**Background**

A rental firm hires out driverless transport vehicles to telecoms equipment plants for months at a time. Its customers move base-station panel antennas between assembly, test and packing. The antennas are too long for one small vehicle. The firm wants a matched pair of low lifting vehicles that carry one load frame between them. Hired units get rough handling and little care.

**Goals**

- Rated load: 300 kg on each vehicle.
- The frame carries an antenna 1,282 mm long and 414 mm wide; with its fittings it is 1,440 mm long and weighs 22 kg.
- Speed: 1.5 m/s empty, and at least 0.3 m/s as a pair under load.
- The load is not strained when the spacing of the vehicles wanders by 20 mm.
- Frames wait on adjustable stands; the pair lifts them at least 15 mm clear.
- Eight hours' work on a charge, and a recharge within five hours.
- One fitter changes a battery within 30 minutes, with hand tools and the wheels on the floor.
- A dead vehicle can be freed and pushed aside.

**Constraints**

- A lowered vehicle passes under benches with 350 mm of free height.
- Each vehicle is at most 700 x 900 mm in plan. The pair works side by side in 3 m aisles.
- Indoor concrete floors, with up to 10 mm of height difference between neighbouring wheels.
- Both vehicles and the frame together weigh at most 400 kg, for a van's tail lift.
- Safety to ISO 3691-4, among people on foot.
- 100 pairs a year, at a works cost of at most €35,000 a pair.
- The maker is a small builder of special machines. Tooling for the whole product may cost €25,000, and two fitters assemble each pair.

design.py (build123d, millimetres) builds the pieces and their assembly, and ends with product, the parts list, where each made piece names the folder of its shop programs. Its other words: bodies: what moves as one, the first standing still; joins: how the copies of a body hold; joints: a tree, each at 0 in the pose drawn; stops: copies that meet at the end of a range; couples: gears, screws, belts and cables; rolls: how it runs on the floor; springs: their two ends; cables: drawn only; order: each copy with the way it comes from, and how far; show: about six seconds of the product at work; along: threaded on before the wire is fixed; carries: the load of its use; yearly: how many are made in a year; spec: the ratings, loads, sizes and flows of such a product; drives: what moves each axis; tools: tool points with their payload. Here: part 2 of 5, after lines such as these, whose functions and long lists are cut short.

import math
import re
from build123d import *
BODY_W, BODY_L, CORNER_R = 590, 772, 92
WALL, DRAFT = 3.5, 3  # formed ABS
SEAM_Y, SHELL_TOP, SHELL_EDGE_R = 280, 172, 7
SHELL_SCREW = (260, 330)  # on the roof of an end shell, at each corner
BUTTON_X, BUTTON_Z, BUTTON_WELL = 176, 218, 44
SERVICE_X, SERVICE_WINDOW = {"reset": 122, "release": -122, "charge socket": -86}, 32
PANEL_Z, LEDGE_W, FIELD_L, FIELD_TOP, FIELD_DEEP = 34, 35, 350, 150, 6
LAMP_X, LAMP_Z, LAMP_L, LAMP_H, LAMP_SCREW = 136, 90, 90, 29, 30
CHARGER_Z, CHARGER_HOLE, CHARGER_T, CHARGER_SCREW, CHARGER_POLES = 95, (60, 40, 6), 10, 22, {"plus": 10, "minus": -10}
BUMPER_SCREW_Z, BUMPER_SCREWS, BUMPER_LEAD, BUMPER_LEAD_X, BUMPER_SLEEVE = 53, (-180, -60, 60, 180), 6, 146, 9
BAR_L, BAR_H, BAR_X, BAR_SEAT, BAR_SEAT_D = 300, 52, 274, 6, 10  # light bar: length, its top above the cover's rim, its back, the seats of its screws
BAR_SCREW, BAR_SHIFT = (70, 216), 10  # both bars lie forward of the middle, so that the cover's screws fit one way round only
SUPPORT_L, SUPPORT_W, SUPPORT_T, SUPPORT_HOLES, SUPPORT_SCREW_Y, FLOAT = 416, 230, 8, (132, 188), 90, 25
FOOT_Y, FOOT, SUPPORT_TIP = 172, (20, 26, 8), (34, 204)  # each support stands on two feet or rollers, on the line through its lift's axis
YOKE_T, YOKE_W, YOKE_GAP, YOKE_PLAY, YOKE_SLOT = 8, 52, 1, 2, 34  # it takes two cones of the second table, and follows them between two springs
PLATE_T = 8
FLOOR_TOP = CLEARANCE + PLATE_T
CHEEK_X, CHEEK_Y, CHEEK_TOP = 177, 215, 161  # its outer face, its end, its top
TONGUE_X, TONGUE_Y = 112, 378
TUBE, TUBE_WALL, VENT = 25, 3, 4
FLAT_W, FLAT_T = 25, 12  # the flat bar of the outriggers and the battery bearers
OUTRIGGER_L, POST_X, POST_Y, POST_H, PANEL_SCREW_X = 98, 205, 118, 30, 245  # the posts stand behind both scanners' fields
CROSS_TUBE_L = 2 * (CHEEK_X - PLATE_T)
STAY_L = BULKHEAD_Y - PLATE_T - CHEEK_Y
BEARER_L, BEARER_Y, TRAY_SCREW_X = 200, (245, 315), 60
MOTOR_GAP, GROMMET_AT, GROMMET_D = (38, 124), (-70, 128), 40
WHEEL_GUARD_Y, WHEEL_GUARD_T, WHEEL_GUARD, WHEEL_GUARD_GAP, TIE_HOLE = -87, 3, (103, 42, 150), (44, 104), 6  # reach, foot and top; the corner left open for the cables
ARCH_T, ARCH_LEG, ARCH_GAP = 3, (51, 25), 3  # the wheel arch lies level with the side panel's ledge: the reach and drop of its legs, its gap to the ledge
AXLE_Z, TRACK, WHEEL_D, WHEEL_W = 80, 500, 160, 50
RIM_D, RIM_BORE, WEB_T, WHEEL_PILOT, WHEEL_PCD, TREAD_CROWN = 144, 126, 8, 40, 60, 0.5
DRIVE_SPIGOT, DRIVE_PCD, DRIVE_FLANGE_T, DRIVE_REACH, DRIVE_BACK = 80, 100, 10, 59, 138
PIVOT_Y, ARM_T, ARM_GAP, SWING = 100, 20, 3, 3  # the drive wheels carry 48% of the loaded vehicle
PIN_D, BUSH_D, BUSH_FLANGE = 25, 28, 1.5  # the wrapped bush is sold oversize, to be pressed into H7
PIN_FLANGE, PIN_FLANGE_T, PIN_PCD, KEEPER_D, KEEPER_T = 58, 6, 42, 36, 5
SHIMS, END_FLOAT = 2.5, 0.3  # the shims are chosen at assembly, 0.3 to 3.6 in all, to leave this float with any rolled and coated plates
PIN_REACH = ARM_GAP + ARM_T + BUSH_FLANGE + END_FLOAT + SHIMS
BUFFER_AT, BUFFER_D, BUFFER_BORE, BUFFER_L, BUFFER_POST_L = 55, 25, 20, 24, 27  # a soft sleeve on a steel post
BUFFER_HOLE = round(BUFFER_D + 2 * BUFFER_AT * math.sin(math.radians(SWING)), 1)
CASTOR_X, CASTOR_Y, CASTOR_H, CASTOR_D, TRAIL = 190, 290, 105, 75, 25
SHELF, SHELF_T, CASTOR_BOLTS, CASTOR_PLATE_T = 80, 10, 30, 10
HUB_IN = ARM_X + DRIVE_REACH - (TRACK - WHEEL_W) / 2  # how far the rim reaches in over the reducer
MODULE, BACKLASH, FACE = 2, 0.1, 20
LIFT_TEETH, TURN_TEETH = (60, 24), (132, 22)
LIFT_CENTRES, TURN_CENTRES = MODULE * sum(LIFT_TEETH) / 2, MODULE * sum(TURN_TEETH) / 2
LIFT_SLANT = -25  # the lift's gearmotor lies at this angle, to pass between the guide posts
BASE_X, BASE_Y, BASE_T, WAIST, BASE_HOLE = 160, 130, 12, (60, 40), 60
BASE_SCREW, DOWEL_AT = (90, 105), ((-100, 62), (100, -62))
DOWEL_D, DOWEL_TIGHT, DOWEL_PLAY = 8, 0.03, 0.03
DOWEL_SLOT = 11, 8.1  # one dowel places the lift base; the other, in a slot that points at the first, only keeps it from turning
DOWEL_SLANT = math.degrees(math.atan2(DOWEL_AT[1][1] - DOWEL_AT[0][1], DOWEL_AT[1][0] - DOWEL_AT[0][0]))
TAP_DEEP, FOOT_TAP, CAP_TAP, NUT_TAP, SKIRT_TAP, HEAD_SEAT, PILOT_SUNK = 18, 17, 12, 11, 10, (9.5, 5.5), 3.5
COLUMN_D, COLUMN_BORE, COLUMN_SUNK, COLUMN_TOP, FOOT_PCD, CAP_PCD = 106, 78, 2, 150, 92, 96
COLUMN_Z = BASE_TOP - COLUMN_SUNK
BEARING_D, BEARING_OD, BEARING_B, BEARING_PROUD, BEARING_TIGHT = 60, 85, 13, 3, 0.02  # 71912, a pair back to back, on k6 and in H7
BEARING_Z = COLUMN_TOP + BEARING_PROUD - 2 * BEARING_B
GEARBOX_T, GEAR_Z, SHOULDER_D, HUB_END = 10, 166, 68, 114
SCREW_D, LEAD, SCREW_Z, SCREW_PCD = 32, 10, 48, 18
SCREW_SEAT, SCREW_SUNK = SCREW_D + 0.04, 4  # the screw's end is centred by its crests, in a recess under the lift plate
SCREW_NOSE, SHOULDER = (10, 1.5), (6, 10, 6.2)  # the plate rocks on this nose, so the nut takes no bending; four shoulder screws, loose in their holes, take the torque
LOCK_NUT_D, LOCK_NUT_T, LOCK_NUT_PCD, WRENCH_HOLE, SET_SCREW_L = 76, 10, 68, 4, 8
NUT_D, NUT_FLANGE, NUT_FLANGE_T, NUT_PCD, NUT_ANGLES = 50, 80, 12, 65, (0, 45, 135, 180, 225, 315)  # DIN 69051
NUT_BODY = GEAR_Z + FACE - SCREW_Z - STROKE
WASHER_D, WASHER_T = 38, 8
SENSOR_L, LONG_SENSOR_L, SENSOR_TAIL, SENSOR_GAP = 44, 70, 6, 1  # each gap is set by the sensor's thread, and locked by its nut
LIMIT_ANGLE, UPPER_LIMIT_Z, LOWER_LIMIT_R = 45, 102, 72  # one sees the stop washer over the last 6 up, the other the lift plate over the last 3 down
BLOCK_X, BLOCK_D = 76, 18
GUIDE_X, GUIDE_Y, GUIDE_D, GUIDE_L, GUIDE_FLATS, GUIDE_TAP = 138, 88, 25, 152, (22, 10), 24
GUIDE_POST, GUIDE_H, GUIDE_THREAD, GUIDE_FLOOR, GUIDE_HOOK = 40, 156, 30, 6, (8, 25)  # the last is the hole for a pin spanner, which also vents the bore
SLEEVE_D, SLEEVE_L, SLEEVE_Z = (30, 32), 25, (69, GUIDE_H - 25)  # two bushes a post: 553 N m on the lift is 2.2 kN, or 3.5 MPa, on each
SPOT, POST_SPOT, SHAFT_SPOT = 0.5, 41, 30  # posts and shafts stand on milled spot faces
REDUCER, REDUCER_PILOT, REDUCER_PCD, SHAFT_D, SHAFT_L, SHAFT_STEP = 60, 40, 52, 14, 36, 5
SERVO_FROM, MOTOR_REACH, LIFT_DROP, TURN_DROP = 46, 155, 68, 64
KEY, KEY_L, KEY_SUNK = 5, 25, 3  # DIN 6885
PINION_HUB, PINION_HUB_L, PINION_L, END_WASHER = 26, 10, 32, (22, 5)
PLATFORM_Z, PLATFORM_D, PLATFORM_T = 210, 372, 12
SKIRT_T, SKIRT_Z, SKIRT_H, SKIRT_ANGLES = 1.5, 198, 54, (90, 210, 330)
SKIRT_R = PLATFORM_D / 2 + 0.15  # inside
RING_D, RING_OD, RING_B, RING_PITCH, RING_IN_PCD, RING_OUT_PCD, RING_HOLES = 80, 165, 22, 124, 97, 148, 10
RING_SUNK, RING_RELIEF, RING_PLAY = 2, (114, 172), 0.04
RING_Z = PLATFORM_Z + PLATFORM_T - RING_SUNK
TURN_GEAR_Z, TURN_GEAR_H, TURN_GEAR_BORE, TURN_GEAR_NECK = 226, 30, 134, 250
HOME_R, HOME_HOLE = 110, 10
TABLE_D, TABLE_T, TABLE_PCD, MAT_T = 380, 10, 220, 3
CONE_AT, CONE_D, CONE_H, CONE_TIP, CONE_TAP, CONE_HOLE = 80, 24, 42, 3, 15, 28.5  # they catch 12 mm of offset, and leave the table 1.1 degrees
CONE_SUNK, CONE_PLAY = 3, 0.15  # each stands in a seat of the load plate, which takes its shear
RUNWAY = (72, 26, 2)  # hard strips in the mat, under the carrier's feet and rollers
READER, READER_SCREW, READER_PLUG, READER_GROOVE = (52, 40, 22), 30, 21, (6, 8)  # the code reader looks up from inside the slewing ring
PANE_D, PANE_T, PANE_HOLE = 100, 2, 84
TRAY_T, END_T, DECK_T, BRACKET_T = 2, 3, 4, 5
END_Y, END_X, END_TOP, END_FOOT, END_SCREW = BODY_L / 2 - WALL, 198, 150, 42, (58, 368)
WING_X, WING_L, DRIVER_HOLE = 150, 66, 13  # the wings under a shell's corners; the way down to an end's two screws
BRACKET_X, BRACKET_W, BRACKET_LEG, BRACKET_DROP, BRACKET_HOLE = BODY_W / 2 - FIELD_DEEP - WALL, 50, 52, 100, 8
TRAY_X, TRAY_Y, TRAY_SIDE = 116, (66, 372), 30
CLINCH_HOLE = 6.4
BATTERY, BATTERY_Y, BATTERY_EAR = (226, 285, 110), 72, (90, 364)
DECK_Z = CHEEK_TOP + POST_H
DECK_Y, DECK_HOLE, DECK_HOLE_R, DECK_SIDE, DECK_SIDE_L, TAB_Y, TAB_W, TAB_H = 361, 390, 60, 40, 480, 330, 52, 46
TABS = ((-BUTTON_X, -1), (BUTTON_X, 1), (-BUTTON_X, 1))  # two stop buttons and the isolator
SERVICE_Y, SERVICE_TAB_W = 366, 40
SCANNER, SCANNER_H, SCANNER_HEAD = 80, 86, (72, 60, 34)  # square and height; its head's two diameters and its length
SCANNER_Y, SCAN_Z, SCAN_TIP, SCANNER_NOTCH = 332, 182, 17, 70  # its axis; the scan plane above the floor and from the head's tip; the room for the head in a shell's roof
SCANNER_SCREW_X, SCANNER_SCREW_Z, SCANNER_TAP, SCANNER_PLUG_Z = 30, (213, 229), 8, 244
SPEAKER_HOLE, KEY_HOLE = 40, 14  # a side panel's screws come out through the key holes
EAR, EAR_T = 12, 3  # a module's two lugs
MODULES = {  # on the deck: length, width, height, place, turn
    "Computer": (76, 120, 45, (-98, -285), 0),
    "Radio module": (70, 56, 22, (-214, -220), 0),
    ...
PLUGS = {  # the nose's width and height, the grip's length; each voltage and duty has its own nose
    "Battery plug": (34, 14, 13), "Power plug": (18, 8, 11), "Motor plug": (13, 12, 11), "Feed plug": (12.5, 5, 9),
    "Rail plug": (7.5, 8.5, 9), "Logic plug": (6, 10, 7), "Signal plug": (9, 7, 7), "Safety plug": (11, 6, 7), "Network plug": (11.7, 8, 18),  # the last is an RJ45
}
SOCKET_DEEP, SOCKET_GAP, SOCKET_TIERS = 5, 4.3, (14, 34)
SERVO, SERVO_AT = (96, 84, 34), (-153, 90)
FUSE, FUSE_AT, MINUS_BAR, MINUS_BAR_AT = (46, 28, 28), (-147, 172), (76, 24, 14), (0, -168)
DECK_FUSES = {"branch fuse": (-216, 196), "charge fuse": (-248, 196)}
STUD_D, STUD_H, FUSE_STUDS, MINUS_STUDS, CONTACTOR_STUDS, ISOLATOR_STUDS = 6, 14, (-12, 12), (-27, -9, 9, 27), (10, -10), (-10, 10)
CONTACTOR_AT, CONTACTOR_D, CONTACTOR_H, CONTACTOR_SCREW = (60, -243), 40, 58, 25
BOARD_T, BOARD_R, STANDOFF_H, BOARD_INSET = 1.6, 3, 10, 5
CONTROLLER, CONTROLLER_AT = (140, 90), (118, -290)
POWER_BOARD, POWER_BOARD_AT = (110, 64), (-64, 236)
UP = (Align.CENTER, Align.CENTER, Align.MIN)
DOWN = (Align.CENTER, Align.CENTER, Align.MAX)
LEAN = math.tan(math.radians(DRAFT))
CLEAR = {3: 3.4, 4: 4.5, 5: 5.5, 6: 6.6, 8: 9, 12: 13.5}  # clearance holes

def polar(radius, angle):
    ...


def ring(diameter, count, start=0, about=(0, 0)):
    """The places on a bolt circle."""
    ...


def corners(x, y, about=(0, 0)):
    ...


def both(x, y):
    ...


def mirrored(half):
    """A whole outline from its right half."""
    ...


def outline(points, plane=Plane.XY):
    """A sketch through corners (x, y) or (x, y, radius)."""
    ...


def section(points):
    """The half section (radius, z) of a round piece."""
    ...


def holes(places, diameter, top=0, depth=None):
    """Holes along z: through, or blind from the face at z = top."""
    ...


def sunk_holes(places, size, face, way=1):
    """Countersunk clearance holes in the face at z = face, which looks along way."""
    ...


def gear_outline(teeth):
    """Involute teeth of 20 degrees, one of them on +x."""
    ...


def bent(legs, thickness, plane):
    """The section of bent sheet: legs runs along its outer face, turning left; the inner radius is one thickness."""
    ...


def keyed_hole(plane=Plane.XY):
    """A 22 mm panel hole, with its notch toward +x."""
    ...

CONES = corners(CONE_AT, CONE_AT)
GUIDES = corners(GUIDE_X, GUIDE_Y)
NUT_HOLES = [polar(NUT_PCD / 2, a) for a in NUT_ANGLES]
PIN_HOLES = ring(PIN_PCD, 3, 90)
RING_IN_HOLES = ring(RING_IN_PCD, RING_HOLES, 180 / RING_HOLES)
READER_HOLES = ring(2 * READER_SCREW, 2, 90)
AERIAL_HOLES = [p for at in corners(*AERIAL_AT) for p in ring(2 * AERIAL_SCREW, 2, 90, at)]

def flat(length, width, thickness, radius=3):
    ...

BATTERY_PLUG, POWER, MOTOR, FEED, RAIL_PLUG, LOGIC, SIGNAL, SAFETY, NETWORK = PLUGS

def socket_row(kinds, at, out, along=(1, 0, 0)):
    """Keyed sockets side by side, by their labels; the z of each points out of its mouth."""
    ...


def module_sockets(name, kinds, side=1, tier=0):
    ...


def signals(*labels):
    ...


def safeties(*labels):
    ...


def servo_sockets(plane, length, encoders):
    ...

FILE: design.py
SERVOS = {  # each servo's flange, its length and the sockets on its encoder cap
    "Wheel drive case": (Plane((0, 0, -15), (-1, 0, 0), (0, 0, -1)), DRIVE_BACK - 15, signals("encoder") | safeties("speed")),
    "Lift motor": (Plane((SERVO_FROM, 0, -LIFT_DROP), (0, 1, 0), (1, 0, 0)), MOTOR_REACH - SERVO_FROM, signals("encoder")),
    "Turn motor": (Plane((SERVO_FROM, 0, -TURN_DROP), (0, -1, 0), (1, 0, 0)), MOTOR_REACH - SERVO_FROM, signals("encoder")),
}
SOCKETS = {
    **{name: servo_sockets(*servo) for name, servo in SERVOS.items()},
    "Battery": socket_row({"power": BATTERY_PLUG}, (-BATTERY[0] / 2, 93, 85), (-1, 0, 0), (0, 0, 1)) | socket_row(signals("bus"), (-BATTERY[0] / 2, 116, 94), (-1, 0, 0), (0, 1, 0)),
    "Servo drive": socket_row({"wheel motor": MOTOR, "power": POWER, "axis motor": MOTOR}, (0, -26, SERVO[2]), (0, 0, 1)) | socket_row(signals("wheel encoder", "bus", "axis encoder"), (0, 0, SERVO[2]), (0, 0, 1))
    | socket_row(safeties("safety"), (30, 24, SERVO[2]), (0, 0, 1)),
    "Computer": module_sockets("Computer", {"supply": LOGIC, **signals("camera", "reader", "bus"), "network": NETWORK}),
    "Radio module": module_sockets("Radio module", {"supply": LOGIC, "network": NETWORK}),
    "Ethernet switch": module_sockets("Ethernet switch", {**dict.fromkeys(("rear scanner", "computer", "radio", "front scanner"), NETWORK), "supply": LOGIC}),
    "Safety controller": module_sockets("Safety controller", signals("rear edge", "second contactor") | safeties("right speed", "left speed") | signals("first contactor", "front edge"))
    | module_sockets("Safety controller", signals("controller") | safeties("rear scanner", "right drive", "left drive") | signals("rear stop", "radio"), tier=1)
    | module_sockets("Safety controller", signals("front stop", "reset", "release", "charge socket") | safeties("front scanner"), -1),
    "Safety radio": module_sockets("Safety radio", signals("safety")),
    "Main converter": module_sockets("Main converter", {"out": RAIL_PLUG, "in": FEED}),
    "Logic converter": module_sockets("Logic converter", {"in": FEED, **dict.fromkeys(("switch", "computer", "radio"), LOGIC)}),
    "Speaker": module_sockets("Speaker", signals("signal")),
    "Camera": module_sockets("Camera", signals("signal")),
    "Scanner": socket_row({"safety": SAFETY, "network": NETWORK}, (0, SCANNER / 2, SCANNER_PLUG_Z - SCAN_Z), (0, 1, 0)),
    "Code reader": socket_row(signals("signal"), (READER_PLUG, 0, 0), (0, 0, -1), (0, 1, 0)),
    "Lamp body": socket_row(signals("signal"), (0, 0, 0), (0, 0, -1)),
}


def plug_nose(kind, plane=Plane.XY, tight=0):
    x, y = (PLUGS[kind][0] + tight) / 2, (PLUGS[kind][1] + tight) / 2
    return outline([(-x, -y), (x, -y), (x, y - 2), (x - 2, y), (-x, y)], plane)


def cut_sockets(sockets):
    for kind, place in sockets.values():
        extrude(plug_nose(kind, Plane(place)), -SOCKET_DEEP, mode=Mode.SUBTRACT)


def make_plug(kind):
    width, high, grip = PLUGS[kind]
    with BuildPart() as part:
        Box(width + 2, high + 2, grip, align=UP)
        chamfer(part.edges().group_by(Axis.Z)[-1], 1)
        extrude(plug_nose(kind, tight=0.04), -SOCKET_DEEP)
    return part.part


# ================================================================ chassis: a welded skeleton
def ears(length, at=(0, 0), turn=0):
    """The two screws of a module."""
    return ring(length + EAR, 2, turn, at)


def board_screws(size, at=(0, 0)):
    return corners(size[0] / 2 - BOARD_INSET, size[1] / 2 - BOARD_INSET, at)


def contactor_screws():
    return [p for at in both(*CONTACTOR_AT) for p in ring(2 * CONTACTOR_SCREW, 2, 0, at)]


def supply_screws():
    return contactor_screws() + ears(FUSE[0], FUSE_AT, 90) + ears(MINUS_BAR[0], MINUS_BAR_AT)


def floor_outline():
    end = [(TONGUE_X, TONGUE_Y, 8), (TONGUE_X, CHEEK_Y + 25, 20), (TONGUE_X + 25, CHEEK_Y, 20), (CHEEK_X, CHEEK_Y, 0)]
    return mirrored(end + [(x, -y, r) for x, y, r in reversed(end)])


def make_floor_plate():
    with BuildPart() as floor:
        extrude(outline(floor_outline()), PLATE_T)
        sunk_holes(corners(*BASE_SCREW), 8, 0, -1)
        holes(corners(*END_SCREW), 6)
        holes(DOWEL_AT, DOWEL_D - DOWEL_TIGHT)
        holes(supply_screws(), 4)
    return floor.part


def pivot_holes():
    """Round the origin: the pin's seat, its three screws and the buffer's screw."""
    holes([(0, 0)], PIN_D)
    holes(PIN_HOLES, 6)
    holes([(BUFFER_AT, 0)], 8)


def from_pivot(y, z, *radius):
    return (y - PIVOT_Y, z - AXLE_Z, *radius)


def make_cheek():
    gap, high = MOTOR_GAP
    edge = [(-CHEEK_Y, FLOOR_TOP), (-gap, FLOOR_TOP), (-gap, high, 12), (gap, high, 12), (gap, FLOOR_TOP), (CHEEK_Y, FLOOR_TOP), (CHEEK_Y, CHEEK_TOP, 30), (-CHEEK_Y, CHEEK_TOP)]
    with BuildPart() as cheek:
        extrude(outline([from_pivot(*p) for p in edge]), PLATE_T)
        pivot_holes()
        holes([from_pivot(*GROMMET_AT)], GROMMET_D)
        holes(ears(SERVO[0], from_pivot(*SERVO_AT)), 4)
    return cheek.part


def make_bulkhead():
    with BuildPart() as bulkhead:
        extrude(outline(mirrored([(TONGUE_X - 8, FLOOR_TOP - AXLE_Z), (TONGUE_X - 8, 30, 15), (35, CHEEK_TOP - AXLE_Z, 15)])), PLATE_T)
        pivot_holes()
    return bulkhead.part


def tube(length, at):
    with BuildPart() as part:
        with BuildSketch():
            RectangleRounded(TUBE, TUBE, TUBE_WALL + 1)
            RectangleRounded(TUBE - 2 * TUBE_WALL, TUBE - 2 * TUBE_WALL, 1, mode=Mode.SUBTRACT)
        extrude(amount=length)
        with Locations((0, 0, at)):
            Cylinder(VENT / 2, 2 * TUBE, rotation=(90, 0, 0), mode=Mode.SUBTRACT)
    return part.part


OUTRIGGER_HOLES = [(x - CHEEK_X, 0) for x in (POST_X, PANEL_SCREW_X)]


def make_outrigger():
    """Origin: on its top face, at the cheek."""
    with BuildPart() as outrigger:
        Box(OUTRIGGER_L, FLAT_W, FLAT_T, align=(Align.MIN, Align.CENTER, Align.MAX))
        holes(OUTRIGGER_HOLES, 6)
    return outrigger.part


def make_cross_tube():
    return tube(CROSS_TUBE_L, CROSS_TUBE_L / 4)


def make_stay():
    return tube(STAY_L, STAY_L / 2)


def make_battery_bearer():
    with BuildPart() as bearer:
        Box(BEARER_L, FLAT_W, FLAT_T)
        holes(both(TRAY_SCREW_X, 0), 6)
    return bearer.part


def make_wheel_guard():
    """It stands between a tyre and the drive's cables, which are tied to its back. x runs out from the cheek, y is the height above the floor."""
    (reach, foot, top), (gap, sill) = WHEEL_GUARD, WHEEL_GUARD_GAP
    with BuildPart() as guard:
        extrude(outline([(0, foot), (reach, foot, 8), (reach, top, 8), (gap, top, 6), (gap, sill, 8), (0, sill)]), WHEEL_GUARD_T)
        holes(corners(10, 30, ((reach + gap) / 2, (foot + top) / 2)), TIE_HOLE)
    return guard.part


ARCH_X, ARCH_Y = BODY_W / 2 - LEDGE_W - ARCH_GAP - CHEEK_X, POST_Y - FLAT_W / 2


def arch_plan(y):
    """From above, with its legs out to y; beyond them it runs on over the side panel's brackets."""
    lip = ARCH_Y - 3 * ARCH_T
    half = [(0, y), (ARCH_LEG[0], y), (ARCH_LEG[0], lip, 2), (ARCH_X, lip, 4)]
    return outline(half + [(a, -b, *r) for a, b, *r in reversed(half)])


def make_wheel_arch():
    """It shuts the slot off from the tyre, between two outriggers. Origin: on its top face, at the cheek."""
    with BuildPart() as arch:
        extrude(bent([(ARCH_Y, -ARCH_LEG[1]), (ARCH_Y, 0), (-ARCH_Y, 0), (-ARCH_Y, -ARCH_LEG[1])], ARCH_T, Plane.YZ), ARCH_X, dir=(1, 0, 0))
        extrude(arch_plan(ARCH_Y + 1), 2 * ARCH_LEG[1], both=True, mode=Mode.INTERSECT)
    return arch.part


def make_grommet():
    r = GROMMET_D / 2
    with BuildPart() as grommet:
        revolve(section([(r - 4, -2), (r + 3, -2), (r + 3, 0), (r, 0), (r, PLATE_T), (r + 3, PLATE_T), (r + 3, PLATE_T + 2), (r - 4, PLATE_T + 2)]), Axis.Z)
    return grommet.part


# ================================================================ running gear
ARM_UNDER = CASTOR_H + SHELF_T


def arm_holes():
    holes([(0, 0)], BUSH_D)
    holes([(BUFFER_AT, 0)], BUFFER_HOLE)


def bush_lead_ins(arm):
    chamfer([e for e in arm.edges().filter_by(GeomType.CIRCLE) if abs(e.radius - BUSH_D / 2) < 0.01], 1)


def make_rocker():
    tip = CASTOR_Y + SHELF / 2
    edge = [(-52, 34, 12), (160, 34, 30), (CHEEK_Y - 3, 62, 20), (CHEEK_Y - 3, ARM_UNDER, 8), (tip, ARM_UNDER), (tip, 132, 8), (CHEEK_Y - 15, 155, 25), (165, 128, 25), (-52, 128, 12)]
    with BuildPart() as rocker:
        extrude(outline([from_pivot(*p) for p in edge]), ARM_T)
        arm_holes()
        bush_lead_ins(rocker)
        holes([from_pivot(0, AXLE_Z)], DRIVE_SPIGOT)
        holes(ring(DRIVE_PCD, 4, 45, from_pivot(0, AXLE_Z)), 8)
    return rocker.part


def make_end_beam():
    tip, under = CASTOR_X + SHELF / 2, ARM_UNDER - AXLE_Z
    with BuildPart() as beam:
        extrude(outline(mirrored([(TONGUE_X - 15, -28, 15), (TONGUE_X, under, 10), (tip, under), (tip, under + 18, 8), (60, under + 35, 60)])), ARM_T)
        arm_holes()
        bush_lead_ins(beam)
    return beam.part


def make_castor_shelf():
    with BuildPart() as shelf:
        with BuildSketch():
            RectangleRounded(SHELF + 8, SHELF + 8, 8)
        extrude(amount=SHELF_T)
        holes(corners(CASTOR_BOLTS, CASTOR_BOLTS), CLEAR[8])
    return shelf.part


def pin_profile(stock=0):
    r, seat = PIN_D / 2 - 0.02 + stock, -PLATE_T  # 25 f7
    return [(0, PIN_REACH), (r - 1, PIN_REACH), (r, PIN_REACH - 1), (r, seat + 2), (PIN_D / 2 - 0.5, seat + 2), (PIN_D / 2 - 0.5, seat), (PIN_FLANGE / 2, seat), (PIN_FLANGE / 2, seat - PIN_FLANGE_T), (0, seat - PIN_FLANGE_T)]


def make_pivot_pin():
    with BuildPart() as pin:
        revolve(section(pin_profile()), Axis.Z)
        holes([(0, 0)], 8, PIN_REACH, TAP_DEEP)
        sunk_holes(PIN_HOLES, 6, -PLATE_T - PIN_FLANGE_T, -1)
    return pin.part


def make_keeper():
    with BuildPart() as keeper:
        Cylinder(KEEPER_D / 2, KEEPER_T, align=UP)
        Hole(CLEAR[8] / 2)
    return keeper.part


def make_buffer():
    with BuildPart() as buffer:
        Cylinder(BUFFER_D / 2, BUFFER_L, align=UP)
        Hole(BUFFER_BORE / 2)
    return buffer.part


def buffer_post_profile():
    r, bore, neck = BUFFER_BORE / 2 - 0.05, CLEAR[8] / 2, BUFFER_L + 0.5
    return [(bore, 0), (r - 0.5, 0), (r, 0.5), (r, neck), (BUFFER_D / 2, neck), (BUFFER_D / 2, BUFFER_POST_L), (bore, BUFFER_POST_L)]


def make_buffer_post():
    """The screw clamps it to the chassis; its collar keeps the sleeve on."""
    with BuildPart() as post:
        revolve(section(buffer_post_profile()), Axis.Z)
    return post.part


def make_pivot_bush():
    r, flange = PIN_D / 2, BUSH_FLANGE
    with BuildPart() as bush:
        revolve(section([(r, -10), (BUSH_D / 2 - 0.2, -10), (BUSH_D / 2, -9.4), (BUSH_D / 2, 0), (17.5, 0), (17.5, flange), (r, flange, 1.3)]), Axis.Z)
    return bush.part


def flat_ring(bore, diameter, thickness):
    with BuildPart() as washer:
        Cylinder(diameter / 2, thickness, align=UP)
        Hole(bore / 2)
    return washer.part


def make_thrust_washer():
    return flat_ring(PIN_D + 0.2, 42, ARM_GAP - BUSH_FLANGE)


def make_shim_pack():
    return flat_ring(PIN_D + 0.1, 35, SHIMS)


def make_castor_plate():
    with BuildPart() as plate:
        with BuildSketch():
            RectangleRounded(SHELF, SHELF, 8)
        extrude(amount=-CASTOR_PLATE_T)
        revolve(section([(0, -CASTOR_PLATE_T), (30, -CASTOR_PLATE_T), (30, -17), (8, -17), (8, -24.2), (12, -24.2), (12, -26), (0, -26)]), Axis.Z)  # race and king pin
        holes(corners(CASTOR_BOLTS, CASTOR_BOLTS), CLEAR[8])
    return plate.part


def make_castor_fork():
    axle = CASTOR_D / 2 - CASTOR_H
    with BuildPart() as fork:
        revolve(section([(8.05, -17.1), (32, -17.1), (32, -28, 3), (12.5, -28), (12.5, -24.1), (8.05, -24.1)]), Axis.Z)
        extrude(outline([(-30, -27), (24, -27), (-TRAIL + 10, axle - 14, 12), (-TRAIL - 16, axle - 14, 12)], Plane.YZ), 6, both=True)
        with Locations((0, -TRAIL, axle)):
            Cylinder(6.05, 20, rotation=(0, 90, 0), mode=Mode.SUBTRACT)
    return fork.part


def make_castor_wheels():
    r = CASTOR_D / 2
    wheel = [(6, 6.3), (12, 6.3), (12, 7), (r, 7, 3), (r, 27, 3), (r - 9, 27), (r - 11, 23), (9, 23), (9, 27), (0, 27)]
    with BuildPart() as wheels:
        revolve(section([(p[0], -p[1], *p[2:]) for p in reversed(wheel)] + wheel), Axis.Z)
    return wheels.part


def servo_body(plane, length, encoders):
    """A braked 60 mm servo from its flange on plane: stator, brake, encoder cap, and its sockets on +y."""
    square = mirrored([(24, -30), (30, -24), (30, 24), (24, 30)])
    with BuildPart() as motor:
        extrude(outline(square, plane), 10)
        extrude(outline([(0.97 * x, 0.97 * y) for x, y in square], plane.offset(10)), length - 34)
        with BuildSketch(plane.offset(length - 24)):
            Circle(27)
        extrude(amount=24)
        with Locations(plane.location * Pos(0, 30, length - 60)):
            Box(18, 14, 18)
        with Locations(plane.location * Pos(0, 28, length - 13)):
            Box(4 + 14 * len(encoders), 14, 18)
        cut_sockets(servo_sockets(plane, length, encoders))
    return motor.part


def make_drive_case():
    """Its flange seats on the rocker at z = 0; the reducer lies inside the wheel."""
    r = DRIVE_SPIGOT / 2 - 0.03
    with BuildPart() as case:
        with BuildSketch():
            RectangleRounded(92, 92, 11)
        extrude(amount=DRIVE_FLANGE_T)
        revolve(section([(0, -15), (r - 1, -15), (r, -14), (r, DRIVE_REACH - 17), (r - 1, DRIVE_REACH - 16), (22.55, DRIVE_REACH - 16), (22.55, 22), (26, 22), (26, 16), (0, 16)]), Axis.Z)
        add(servo_body(*SERVOS["Wheel drive case"]))
        holes(ring(DRIVE_PCD, 4, 45), CLEAR[8])
    return case.part


def make_drive_output():
    r, face = WHEEL_PILOT / 2 - 0.02, DRIVE_REACH
    with BuildPart() as output:
        revolve(section([(0, 16.1), (25.5, 16.1), (25.5, 21.9), (22.5, 21.9), (22.5, face - 15.7), (38, face - 15.7), (38, face), (r, face), (r, face + 5), (r - 1, face + 6), (0, face + 6)]), Axis.Z)
        holes(ring(WHEEL_PCD, 6), 8, face, 14)
    return output.part


def hub_profile():
    r, bore, pilot, out = RIM_D / 2, RIM_BORE / 2, WHEEL_PILOT / 2, WHEEL_W - HUB_IN
    return [(pilot + 0.5, 0), (bore, 0), (bore, -HUB_IN), (r, -HUB_IN), (r, out), (bore, out), (bore, WEB_T), (pilot, WEB_T), (pilot, 0.5)]


def make_wheel_hub():
    with BuildPart() as hub:
        revolve(section(hub_profile()), Axis.Z)
        holes(ring(WHEEL_PCD, 6), CLEAR[8])
    return hub.part


def tread(rim=RIM_D / 2):
    """The tyre's half section, crowned for draft."""
    edge = WHEEL_D / 2 - TREAD_CROWN
    return [(rim, -WHEEL_W / 2), (edge, -WHEEL_W / 2, 3), (WHEEL_D / 2, 0), (edge, WHEEL_W / 2, 3), (rim, WHEEL_W / 2)]


def make_tyre():
    with BuildPart() as tyre:
        revolve(section(tread()), Axis.Z)
    return tyre.part


# ================================================================ lift
def make_lift_base():
    side = [(BASE_X, BASE_Y, 12), (BASE_X, WAIST[1], 6), (*WAIST, 12)]
    with BuildPart() as base:
        extrude(outline(mirrored(side + [(x, -y, r) for x, y, r in reversed(side)])), BASE_T)
        holes([(0, 0)], BASE_HOLE)
        holes([(0, 0)], COLUMN_D + 0.1, BASE_T, COLUMN_SUNK)
        sunk_holes(ring(FOOT_PCD, 4), 6, 0, -1)
        holes(GUIDES, GUIDE_THREAD)
        holes(GUIDES, POST_SPOT, BASE_T, SPOT)
        holes(corners(*BASE_SCREW), 8)
        holes(DOWEL_AT[:1], DOWEL_D + DOWEL_PLAY)
        with BuildSketch(), Locations(DOWEL_AT[1]):
            SlotOverall(*DOWEL_SLOT, rotation=DOWEL_SLANT)
        extrude(amount=BASE_T, mode=Mode.SUBTRACT)
    return base.part


def column_profile():
    r, bore, seat, top, step = COLUMN_D / 2, COLUMN_BORE / 2, BEARING_OD / 2, COLUMN_TOP - COLUMN_Z, BEARING_Z - COLUMN_Z
    return [(bore, 0), (r - 0.5, 0), (r, 0.5), (r, top), (seat + 0.5, top), (seat, top - 0.5), (seat, step), (bore, step)]


def make_column():
    top = COLUMN_TOP - COLUMN_Z
    with BuildPart() as column:
        revolve(section(column_profile()), Axis.Z)
        holes(ring(FOOT_PCD, 4), 6, 0, -FOOT_TAP)
        holes(ring(CAP_PCD, 6, LIFT_SLANT), 5, top, CAP_TAP)
        with Locations(Rot(0, 0, LIMIT_ANGLE) * Pos(0, 0, UPPER_LIMIT_Z - COLUMN_Z) * Rot(0, 90, 0)):
            Cylinder(4, COLUMN_D, align=UP, mode=Mode.SUBTRACT)  # M8 x 1, for the upper sensor
    return column.part


def reducer_screws(centres):
    return ring(REDUCER_PCD, 4, 45, (0, -centres))


LOWER_LIMIT_AT = polar(LOWER_LIMIT_R, LIMIT_ANGLE - LIFT_SLANT)


def make_gearbox_plate():
    sides = mirrored([(BLOCK_X + 14, 18, 12), (BLOCK_X + 14, -18, 12), (38, -62, 25), (33, -LIFT_CENTRES - 32, 14)])
    with BuildPart() as plate:
        extrude(outline([(28, 82, 14), *sides, (-35, 60, 20)]), GEARBOX_T)
        holes([LOWER_LIMIT_AT], 8)  # M8 x 1, for the lower sensor
        holes([(0, 0)], COLUMN_BORE)
        holes([(0, 0)], BEARING_OD + 0.03, 0, -BEARING_PROUD)
        holes([(0, -LIFT_CENTRES)], PINION_HUB + 4)
        holes([(0, -LIFT_CENTRES)], REDUCER_PILOT, 0, -PILOT_SUNK)
        sunk_holes(reducer_screws(LIFT_CENTRES), 5, GEARBOX_T)
        holes(ring(CAP_PCD, 6), CLEAR[5])
        holes(both(BLOCK_X, 0), CLEAR[8])
    return plate.part


def race(inner):
    r, mid, b = (BEARING_D if inner else BEARING_OD) / 2, (BEARING_D + BEARING_OD) / 4, BEARING_B
    way, ball = (1, 3.5) if inner else (-1, 3.6)
    lip = mid - way * 2
    track = [(lip, b / 2 + 3), (mid + ball - 1.5, b / 2 + 3), (mid + ball, b / 2), (mid + ball - 1.5, b / 2 - 3), (lip, b / 2 - 3)] if inner else [(lip + 0.1, b / 2 + 3), (mid + ball, b / 2), (lip + 0.1, b / 2 - 3)]
    with BuildPart() as part:
        revolve(section([(r, 0, 0.8), (r, b, 0.8), (track[0][0], b), *track, (track[0][0], 0)]), Axis.Z)
    return part.part


def make_bearing_inner_ring():
    return race(True)


def make_bearing_outer_ring():
    return race(False)


def lift_hub_profile():
    """The lift gear below its teeth: shoulder, bearing seat, relief and M60 x 1.5 thread."""
    r, bore, seat, end = BEARING_D / 2, NUT_D / 2, BEARING_Z - GEAR_Z, HUB_END - GEAR_Z
    shoulder, tight = seat + 2 * BEARING_B, r + BEARING_TIGHT / 2
    return [(bore, end), (r - 1, end), (r, end + 1), (r, seat - 3.5), (r - 1.2, seat - 3.5), (r - 1.2, seat - 0.5), (tight, seat - 0.5), (tight, shoulder), (SHOULDER_D / 2, shoulder), (SHOULDER_D / 2, 0), (bore, 0)]


def make_lift_gear():
    with BuildPart() as gear:
        extrude(gear_outline(LIFT_TEETH[0]), FACE, dir=(0, 0, 1))
        revolve(section(lift_hub_profile()), Axis.Z)
        Hole(NUT_D / 2)
        chamfer(gear.edges().filter_by(GeomType.CIRCLE).group_by(Axis.Z)[-1].filter_by(lambda e: e.is_closed), 0.5)
        holes(NUT_HOLES, 8, FACE, NUT_TAP)
    return gear.part


def make_bearing_washer():
    return flat_ring(BEARING_D + 0.1, 75, 1)


WRENCH_HOLES, SET_SCREWS = ring(LOCK_NUT_PCD, 4), ring(LOCK_NUT_PCD, 2, 45)


def make_round_nut():
    """A tubular pin wrench reaches its face through the column; two set screws then jam its thread."""
    with BuildPart() as nut:
        Cylinder(LOCK_NUT_D / 2, LOCK_NUT_T, align=DOWN)
        chamfer(nut.edges().group_by(Axis.Z)[-1], 0.5)
        Hole(BEARING_D / 2)
        holes(WRENCH_HOLES, WRENCH_HOLE)
        holes(SET_SCREWS, 4)
    return nut.part


def make_ball_nut():
    """Its flange seats at z = 0."""
    with BuildPart() as nut:
        with BuildSketch():
            Circle(NUT_FLANGE / 2)
            Rectangle(NUT_FLANGE, 62, mode=Mode.INTERSECT)
        extrude(amount=NUT_FLANGE_T)
        Cylinder(NUT_D / 2 - 0.02, NUT_BODY, align=DOWN)
        chamfer(nut.edges().group_by(Axis.Z)[0], 1)
        Hole(SCREW_D / 2 + 0.05)
        with Locations(*[(x, y, 0) for x, y in NUT_HOLES]):
            Cylinder(CLEAR[8] / 2, NUT_FLANGE_T, align=UP, mode=Mode.SUBTRACT)
    return nut.part


SCREW_END = PLATFORM_Z + SCREW_SUNK - SCREW_NOSE[1]
SCREW_L = SCREW_END - SCREW_Z


def make_ball_screw():
    """Its upper end face is at z = 0."""
    with BuildPart() as screw:
        Cylinder(SCREW_D / 2, SCREW_L, align=DOWN)
        chamfer(screw.edges().group_by(Axis.Z)[-1], 0.5)
        Cylinder(SCREW_NOSE[0] / 2, SCREW_NOSE[1], align=UP)
        holes(ring(SCREW_PCD, 4, 45), 5, 0, 12)
        holes([(0, 0)], 8, -SCREW_L, -17)
    return screw.part


def make_stop_washer():
    with BuildPart() as washer:
        Cylinder(WASHER_D / 2, WASHER_T, align=UP)
        sunk_holes([(0, 0)], 8, WASHER_T)
    return washer.part


BLOCK_H = PLATFORM_Z - COLUMN_TOP - GEARBOX_T


def make_stop_block():
    with BuildPart() as block:
        Cylinder(BLOCK_D / 2, BLOCK_H, align=UP)
        chamfer(block.edges().filter_by(GeomType.CIRCLE), 0.5)
        holes([(0, 0)], 8, 0, -TAP_DEEP)
    return block.part


def pinion(teeth):
    with BuildPart() as gear:
        extrude(gear_outline(teeth), PINION_L - PINION_HUB_L, dir=(0, 0, 1))
        Cylinder(PINION_HUB / 2, PINION_HUB_L, align=DOWN)
        Hole(SHAFT_D / 2)
        chamfer(gear.edges().group_by(Axis.Z)[0].sort_by(SortBy.LENGTH)[0], 0.5)
        Box(KEYWAY, KEY, 3 * PINION_L, align=(Align.MIN, Align.CENTER, Align.CENTER), mode=Mode.SUBTRACT)
    return gear.part


KEYWAY = SHAFT_D / 2 + 2.3


def make_lift_pinion():
    return pinion(LIFT_TEETH[1])


def make_turn_pinion():
    return pinion(TURN_TEETH[1])


def make_key():
    with BuildPart() as key:
        with BuildSketch():
            SlotOverall(KEY_L, KEY)
        extrude(amount=KEY)
        chamfer(key.edges().group_by(Axis.Z)[0] + key.edges().group_by(Axis.Z)[-1], 0.3)
    return key.part


def gearmotor_case(name, drop):
    """A right-angle reducer, its output face at z = 0, with its servo along +x."""
    r = REDUCER / 2
    with BuildPart() as case:
        revolve(section([(0, -drop), (r, -drop), (r, 0), (REDUCER_PILOT / 2 - 0.02, 0), (REDUCER_PILOT / 2 - 0.02, 3), (8.55, 3), (8.55, -14), (11, -14), (11, -20), (0, -20)]), Axis.Z)
        with BuildSketch(Plane.XY.offset(-drop)):
            RectangleRounded(REDUCER, REDUCER, 6)
        extrude(amount=r, both=True)
        with BuildSketch(Plane.YZ.offset(r)):
            with Locations((0, -drop)):
                Circle(r - 3)
        extrude(amount=SERVO_FROM - r)
        add(servo_body(*SERVOS[name]))
        holes(ring(REDUCER_PCD, 4, 45), 5, 0, 12)
    return case.part


def make_lift_motor():
    return gearmotor_case("Lift motor", LIFT_DROP)


def make_turn_motor():
    return gearmotor_case("Turn motor", TURN_DROP)


KEY_Z = SHAFT_STEP + 3 + KEY_L / 2


def make_motor_shaft():
    r = SHAFT_D / 2 - 0.01
    with BuildPart() as shaft:
        revolve(section([(0, -19.9), (10.5, -19.9), (10.5, -14.1), (8.5, -14.1), (8.5, SHAFT_STEP), (r, SHAFT_STEP), (r, SHAFT_L - 0.5), (r - 0.5, SHAFT_L), (0, SHAFT_L)]), Axis.Z)
        with BuildSketch(Plane.YZ.offset(SHAFT_D / 2 - KEY_SUNK)):
            with Locations((0, KEY_Z)):
                SlotOverall(KEY_L, KEY, rotation=90)
        extrude(amount=KEY, mode=Mode.SUBTRACT)
        holes([(0, 0)], 5, SHAFT_L, 12)
    return shaft.part


def make_pinion_washer():
    with BuildPart() as washer:
        Cylinder(END_WASHER[0] / 2, END_WASHER[1], align=UP)
        sunk_holes([(0, 0)], 5, END_WASHER[1])
    return washer.part


def post_profile():
    """Up the outside from the thread's end, then down the bore by both seats to its floor."""
    r, thread, bore, (small, large), (low, high) = GUIDE_POST / 2, GUIDE_THREAD / 2, GUIDE_D / 2 + 1, (d / 2 for d in SLEEVE_D), SLEEVE_Z
    outside = [(0, 1 - BASE_T), (thread - 1, 1 - BASE_T), (thread, 2 - BASE_T), (thread, -3), (thread - 1.2, -3), (thread - 1.2, 0), (r, 0), (r, GUIDE_H)]
    seats = [(large + 0.5, GUIDE_H), (large, GUIDE_H - 0.5), (large, high), (small + 0.5, high), (small + 0.5, low + SLEEVE_L + 1), (small, low + SLEEVE_L), (small, low), (bore, low)]
    return outside + seats + [(bore, GUIDE_FLOOR), (0, GUIDE_FLOOR)]


def make_guide_post():
    with BuildPart() as post:
        revolve(section(post_profile()), Axis.Z)
        with Locations((0, 0, GUIDE_HOOK[1])):
            Cylinder(GUIDE_HOOK[0] / 2, 2 * GUIDE_POST, rotation=(90, 0, 0), mode=Mode.SUBTRACT)
    return post.part


def guide_bush(diameter):
    with BuildPart() as bush:  # it is sold oversize, to be pressed into H7
        add(flat_ring(GUIDE_D + 0.04, diameter, SLEEVE_L))
        chamfer(bush.edges().filter_by(GeomType.CIRCLE), 0.6)
    return bush.part


def make_guide_shaft():
    with BuildPart() as shaft:
        Cylinder(GUIDE_D / 2, GUIDE_L, align=DOWN)
        chamfer(shaft.edges().filter_by(GeomType.CIRCLE), 1)
        holes([(0, 0)], 12, 0, GUIDE_TAP)
        with Locations(*both(GUIDE_FLATS[0] / 2 + 2, 0)):  # a spanner holds it here while its screw is tightened
            Box(4, GUIDE_D, GUIDE_FLATS[1], align=DOWN, mode=Mode.SUBTRACT)
    return shaft.part


LIGHTENING, LIGHTENING_D = [polar(135, a) for a in (0, 67, 113, 235, 305)], 56
GROOVE_ENDS = ((READER_PLUG + 1, 0), (LIGHTENING[0][0] - LIGHTENING_D / 2 + 3, 0))

def make_lift_plate():
    top = PLATFORM_T
    with BuildPart() as plate:
        Cylinder(PLATFORM_D / 2, top, align=UP)
        pilot, inner, outer = (RING_D - RING_PLAY) / 2, *[d / 2 for d in RING_RELIEF]
        seat = [(pilot - 0.5, top), (pilot, top - 0.5), (pilot, top - RING_SUNK), (inner, top - RING_SUNK), (inner, top - RING_SUNK - 1), (outer, top - RING_SUNK - 1), (outer, top)]
        revolve(section(seat), Axis.Z, mode=Mode.SUBTRACT)
        holes(LIGHTENING, LIGHTENING_D)
        holes([(0, 0)], SCREW_SEAT, 0, -SCREW_SUNK)
        holes(ring(SCREW_PCD, 4, 45), SHOULDER[2])
        holes(RING_IN_HOLES + reducer_screws(TURN_CENTRES), CLEAR[5])
        holes(reducer_screws(TURN_CENTRES), HEAD_SEAT[0], top, HEAD_SEAT[1])
        holes([(0, -TURN_CENTRES)], REDUCER_PILOT)
        holes(GUIDES, CLEAR[12])
        holes(GUIDES, SHAFT_SPOT, 0, -SPOT)
        holes(READER_HOLES, 3, top, 8)
        with BuildSketch(Plane.XY.offset(top)):  # the reader's lead is laid in here before the slewing ring goes on
            SlotArc(Edge.make_line(*GROOVE_ENDS), READER_GROOVE[0])
        extrude(amount=-READER_GROOVE[1], mode=Mode.SUBTRACT)
        holes([(-HOME_R, 0)], 8)
        for angle in SKIRT_ANGLES:
            with Locations(Rot(0, 0, angle) * Pos(PLATFORM_D / 2 - SKIRT_TAP, 0, top / 2) * Rot(0, 90, 0)):
                Cylinder(2, SKIRT_TAP + 1, align=UP, mode=Mode.SUBTRACT)
    return plate.part


SKIRT_SCREW_Z = PLATFORM_Z + PLATFORM_T / 2 - SKIRT_Z
SKIRT_GAP = 0.4  # degrees, at its open seam


def make_skirt():
    r = SKIRT_R
    with BuildPart() as skirt:
        revolve(outline([(r, 0), (r + SKIRT_T, 0), (r + SKIRT_T, SKIRT_H), (r, SKIRT_H)], Plane.XZ.rotated((0, 0, 270 + SKIRT_GAP / 2))), Axis.Z, 360 - SKIRT_GAP)
        for angle in SKIRT_ANGLES:
            with Locations(Rot(0, 0, angle) * Pos(r, 0, SKIRT_SCREW_Z) * Rot(0, 90, 0)):
                Cylinder(CLEAR[4] / 2, 10, mode=Mode.SUBTRACT)
    return skirt.part


def sensor(length):
    """M8 x 1, its face at z = 0."""
    with BuildPart() as part:
        revolve(section([(0, 0), (4, 0), (4, length - SENSOR_TAIL), (3.2, length - SENSOR_TAIL), (3.2, length), (0, length)]), Axis.Z)
    return part.part


def make_sensor():
    return sensor(SENSOR_L)


def make_long_sensor():
    return sensor(LONG_SENSOR_L)


def make_sensor_nut():
    with BuildPart() as nut:
        add(hexagon_bar(13, 4))
        Hole(4)
    return nut.part


# ================================================================ turntable
def slewing_section(outer):
    p, h, c = RING_PITCH / 2, 6.2, RING_B / 2
    if outer:
        return [(p + 0.25, 0), (RING_OD / 2, 0, 1), (RING_OD / 2, RING_B, 1), (p + 0.25, RING_B), (p + 0.25, c + h), (p + 0.25 + h, c), (p + 0.25, c - h)]
    return [(RING_D / 2, 0, 1), (p - 0.25, 0), (p - 0.25, c - h), (p, c - h), (p + h, c), (p, c + h), (p - 0.25, c + h), (p - 0.25, RING_B), (RING_D / 2, RING_B, 1)]


def make_slewing_outer_ring():
    with BuildPart() as part:
        revolve(section(slewing_section(True)), Axis.Z)
        holes(ring(RING_OUT_PCD, RING_HOLES), CLEAR[5])
        holes(ring(RING_OUT_PCD, RING_HOLES), 9.5, 0, -5.4)
    return part.part


def make_slewing_inner_ring():
    with BuildPart() as part:
        revolve(section(slewing_section(False)), Axis.Z)
        holes(RING_IN_HOLES, 5)
    return part.part


RING_STEP = RING_Z + RING_B - TURN_GEAR_Z


def make_turn_gear():
    seat = (RING_OD + RING_PLAY) / 2
    with BuildPart() as gear:
        extrude(gear_outline(TURN_TEETH[0]), FACE, dir=(0, 0, 1))
        Cylinder(TURN_GEAR_NECK / 2, TURN_GEAR_H, align=UP)
        Hole(TURN_GEAR_BORE / 2)
        revolve(section([(0, 0), (seat + 1, 0), (seat, 1), (seat, RING_STEP), (0, RING_STEP)]), Axis.Z, mode=Mode.SUBTRACT)
        holes(ring(RING_OUT_PCD, RING_HOLES), 5)
        holes(ring(TABLE_PCD, 6, 30), 8, TURN_GEAR_H, TAP_DEEP)  # blind, so that the sensor's track has only one gap
        holes([(-HOME_R, 0)], HOME_HOLE)  # the sensor finds zero here
    return gear.part


def make_load_plate():
    with BuildPart() as plate:
        Cylinder(TABLE_D / 2, TABLE_T, align=UP)
        sunk_holes(ring(TABLE_PCD, 6, 30), 8, TABLE_T)
        sunk_holes(CONES, 8, 0, -1)
        holes(CONES, CONE_D + CONE_PLAY, TABLE_T, CONE_SUNK)
        Hole(PANE_HOLE / 2)
    return plate.part


def make_load_mat():
    with BuildPart() as mat:
        Cylinder(TABLE_D / 2 - 2, MAT_T, align=UP)
        holes(ring(TABLE_PCD, 6, 30), 19)
        holes(CONES, CONE_D + 1)
        Hole(PANE_D / 2 + 0.5)
        with Locations(*[Rot(0, 0, a) * Pos(0, FOOT_Y - RUNWAY[1] / 2 - 0.5) for a in (0, 180)]):
            Box(RUNWAY[0] + 1, 2 * RUNWAY[1], MAT_T, align=(Align.CENTER, Align.MIN, Align.MIN), mode=Mode.SUBTRACT)
    return mat.part


def make_runway():
    return flat(*RUNWAY)


def make_pane():
    with BuildPart() as pane:
        Cylinder(PANE_D / 2, PANE_T, align=UP)
    return pane.part


def make_code_reader():
    length, width, high = READER
    with BuildPart() as reader:
        add(flat(12, 2 * READER_SCREW + 10, EAR_T))
        add(flat(length, width, high, 6))
        holes(READER_HOLES, CLEAR[3])
        with Locations((0, 0, high)):  # the lens, in its ring of lamps
            Cone(6, 14, 4, align=DOWN, mode=Mode.SUBTRACT)
        cut_sockets(SOCKETS["Code reader"])
    return reader.part


def cone_profile():
    r = CONE_D / 2
    return [(0, CONE_H), (CONE_TIP / 2, CONE_H), (r, RUNWAY[2] + FOOT[2] + SUPPORT_T + YOKE_GAP + YOKE_T), (r, 0.5 - CONE_SUNK), (r - 0.5, -CONE_SUNK), (0, -CONE_SUNK)]


def make_cone():
    with BuildPart() as cone:
        revolve(section(cone_profile()), Axis.Z)
        holes([(0, 0)], 8, -CONE_SUNK, -CONE_TAP)
    return cone.part


# ================================================================ sheet metal
def end_wall_holes():
    """Diameter, x and height above the floor."""
    lamps = [(CLEAR[4], x + s, LAMP_Z) for x in (-LAMP_X, LAMP_X) for s in (-LAMP_SCREW, LAMP_SCREW)] + [(18, x, LAMP_Z) for x in (-LAMP_X, LAMP_X)]
    return lamps + [(CLEAR[4], *p) for p in both(CHARGER_SCREW, CHARGER_Z)] + [(CLEAR[5], x, BUMPER_SCREW_Z) for x in BUMPER_SCREWS] + [(26, 0, CHARGER_Z), (BUMPER_LEAD, -BUMPER_LEAD_X, BUMPER_SCREW_Z)]


def end_foot():
    """Half the foot's inner edge, which clears the castors."""
    return [(TONGUE_X, -END_FOOT, 6), (TONGUE_X + 26, -18, 6), (END_X, -18, 3)]


def foot_screws():
    return both(END_SCREW[0], END_SCREW[1] - END_Y)


WING_TOP = SHELL_TOP - WALL - (END_Y - SEAM_Y) * LEAN - FLOOR_TOP  # where the roof's inner face meets the wall


def wing():
    """In plan, from its bend inward; it lies under the shell's roof."""
    return [(END_X, -2 * END_T - 1), (245, -19, 20), (277, -54, 8), (264, -WING_L, 8), (WING_X, -32, 8)]


def wing_screws():
    return [Pos(x, y - END_Y, WING_TOP + WALL + (END_Y - y) * LEAN) * Rot(-DRAFT, 0, 0) for x, y in both(*SHELL_SCREW)]


def make_end_frame():
    """Origin: under its foot, at the wall's outer face."""
    with BuildPart() as frame:
        extrude(bent([(-END_FOOT, 0), (0, 0), (0, END_TOP - FLOOR_TOP)], END_T, Plane.YZ), END_X, both=True)
        extrude(outline(mirrored(end_foot() + [(END_X, 1)])), END_TOP, mode=Mode.INTERSECT)
        with BuildPart():
            extrude(bent([(0, END_TOP - FLOOR_TOP), (0, WING_TOP), (-WING_L, WING_TOP + WING_L * LEAN)], END_T, Plane.YZ), BODY_W / 2, dir=(1, 0, 0))
            extrude(outline([(WING_X, 1), (END_X, 1), *wing()]), SHELL_TOP, mode=Mode.INTERSECT)
            mirror(about=Plane.YZ)
        with Locations(*wing_screws()):
            Cylinder(2, 3 * WALL, align=DOWN, mode=Mode.SUBTRACT)
        holes(foot_screws(), CLEAR[6])
        for d, x, z in end_wall_holes():
            with Locations((x, 0, z - FLOOR_TOP)):
                Cylinder(d / 2, 3 * END_T, rotation=(90, 0, 0), mode=Mode.SUBTRACT)
    return frame.part


def make_panel_bracket():
    """Origin: at its outer corner."""
    with BuildPart() as bracket:
        extrude(bent([(0, -BRACKET_DROP), (0, 0), (-BRACKET_LEG, 0)], BRACKET_T, Plane.XZ), BRACKET_W / 2, both=True)
        holes([(PANEL_SCREW_X - BRACKET_X, 0)], BRACKET_HOLE)
    return bracket.part


def tray_screws():
    return [p for y in BEARER_Y for p in both(TRAY_SCREW_X, y)]


def make_battery_tray():
    with BuildPart() as tray:
        extrude(bent([(-TRAY_X, TRAY_SIDE), (-TRAY_X, 0), (TRAY_X, 0), (TRAY_X, TRAY_SIDE)], TRAY_T, Plane.XZ.offset(-TRAY_Y[1])), TRAY_Y[1] - TRAY_Y[0], dir=(0, -1, 0))
        holes(tray_screws(), CLEAR[6])
        holes(both(*BATTERY_EAR), CLINCH_HOLE)
        holes(both(*END_SCREW), DRIVER_HOLE)
    return tray.part


def module_screws():
    return [p for length, _, _, at, turn in MODULES.values() for p in ears(length, at, turn)] + [p for at in DECK_FUSES.values() for p in ears(FUSE[0], at, 90)]


SCANNER_BACK, SCANNER_SCREWS = SCANNER_Y - SCANNER / 2, [p for z in SCANNER_SCREW_Z for p in both(SCANNER_SCREW_X, z)]


def deck_board_screws():
    return board_screws(CONTROLLER, CONTROLLER_AT) + board_screws(POWER_BOARD, POWER_BOARD_AT)


def deck_tabs():
    """Each tab's left and right edge, the way it faces, its outer face, and its holes."""
    reset, release, socket = SERVICE_X.values()
    wells = [(x - TAB_W / 2, x + TAB_W / 2, way, TAB_Y, [x]) for x, way in TABS]
    scanners = [(-SCANNER / 2, SCANNER / 2, way, SCANNER_BACK, []) for way in (-1, 1)]
    return scanners + wells + [(row[0] - SERVICE_TAB_W / 2, row[-1] + SERVICE_TAB_W / 2, 1, SERVICE_Y, row) for row in ([reset], [release, socket])]


def deck_flat():
    """The flat part of the deck, with a notch for each tab."""
    relief = DECK_T
    side, inner, outer = BAR_X - 2 * DECK_T, BUTTON_X - TAB_W / 2 - relief, BUTTON_X + TAB_W / 2 + relief
    end = [(inner, DECK_Y), (outer, 352), (side - relief, 320, 30), (side - relief, DECK_SIDE_L / 2), (side, DECK_SIDE_L / 2)]
    with BuildSketch() as sheet:
        add(outline(mirrored(end + [(x, -y, *r) for x, y, *r in reversed(end)])))
        for left, right, way, face, _ in deck_tabs():
            root = face - 2 * DECK_T
            notch = [(left - relief, root - relief), (left, root - relief), (left, root), (right, root), (right, root - relief), (right + relief, root - relief), (right + relief, BODY_L), (left - relief, BODY_L)]
            add(outline([(x, way * y) for x, y in notch]), mode=Mode.SUBTRACT)
        RectangleRounded(DECK_HOLE, DECK_HOLE, DECK_HOLE_R, mode=Mode.SUBTRACT)
        for places, d in (([MODULES["Speaker"][3]], SPEAKER_HOLE), (corners(POST_X, POST_Y), CLEAR[6]), (corners(PANEL_SCREW_X, POST_Y), KEY_HOLE)):
            with Locations(*places):
                Circle(d / 2, mode=Mode.SUBTRACT)
    return sheet.sketch


BAR_HOLES = (BAR_SHIFT - BAR_SCREW[0], BAR_SHIFT + BAR_SCREW[0])


def make_deck():
    with BuildPart() as deck:
        extrude(deck_flat(), DECK_T)
        with BuildPart():
            extrude(bent([(BAR_X - 3 * DECK_T, 0), (BAR_X, 0), (BAR_X, DECK_SIDE)], DECK_T, Plane.XZ), DECK_SIDE_L / 2, both=True)
            mirror(about=Plane.YZ)
        for left, right, way, face, row in deck_tabs():
            legs = [(face - 4 * DECK_T, 0), (face, 0), (face, TAB_H)]
            extrude(bent(legs, DECK_T, Plane(((left + right) / 2, 0, 0), (0, way, 0), (way, 0, 0))), (right - left) / 2, both=True)
            for x in row:
                extrude(keyed_hole(Plane((x, way * face, BUTTON_Z - DECK_Z), (0, 0, 1), (0, way, 0))), -DECK_T, mode=Mode.SUBTRACT)
        with Locations(*[(x, way * SCANNER_BACK, z - DECK_Z) for x, z in SCANNER_SCREWS for way in (-1, 1)]):
            Cylinder(CLEAR[5] / 2, 3 * DECK_T, rotation=(90, 0, 0), mode=Mode.SUBTRACT)
        holes(module_screws() + AERIAL_HOLES, 4)
        holes(deck_board_screws(), 3)
        with Locations(*[(0, y, BAR_SCREW[1] - DECK_Z) for y in BAR_HOLES]):
            Cylinder(2, BODY_W, rotation=(0, 90, 0), mode=Mode.SUBTRACT)
    return deck.part


# ================================================================ electrics
def make_battery():
    width, length, high = BATTERY
    with BuildPart() as battery:
        Box(width, length, high, align=(Align.CENTER, Align.MIN, Align.MIN))
        fillet(battery.edges().filter_by(Axis.Y), 4)
        with Locations(*both(TRAY_SCREW_X, 0)):  # channels that slide over the tray's screws
            Box(14, 2 * length, 8, mode=Mode.SUBTRACT)
        with Locations(*both(BATTERY_EAR[0], length)):
            Box(24, 14, 3, align=(Align.CENTER, Align.MIN, Align.MIN))
        holes(both(BATTERY_EAR[0], BATTERY_EAR[1] - BATTERY_Y), CLEAR[5])
        cut_sockets(SOCKETS["Battery"])
        with Locations((0, length, 88)):  # handle
            Box(100, 12, 12, align=(Align.CENTER, Align.MIN, Align.CENTER))
            Box(84, 6, 12, align=(Align.CENTER, Align.MIN, Align.CENTER), mode=Mode.SUBTRACT)
    return battery.part


def cased(length, width, high, fins=0, sockets=None, studs=()):
    """A cased unit on two lugs, with its cooling fins, sockets and terminal studs."""
    with BuildPart() as case:
        with BuildSketch():
            RectangleRounded(length + 2 * EAR, min(width, 30), 3)
        extrude(amount=EAR_T)
        holes(ears(length), CLEAR[4])
        with BuildSketch():
            RectangleRounded(length, width, 3)
        extrude(amount=high)
        if fins:
            with Locations((0, 0, high)), GridLocations(length / (fins + 1), 0, fins, 1):
                Box(length / (fins + 1) / 2, width, 10, mode=Mode.SUBTRACT)
        cut_sockets(sockets or {})
        for x in studs:
            with Locations((x, 0, high)):
                Cylinder(STUD_D / 2, STUD_H, align=UP)
    return case.part


def module(name, fins=0):
    return cased(*MODULES[name][:3], fins, SOCKETS[name])


def make_computer():
    return module("Computer", fins=7)
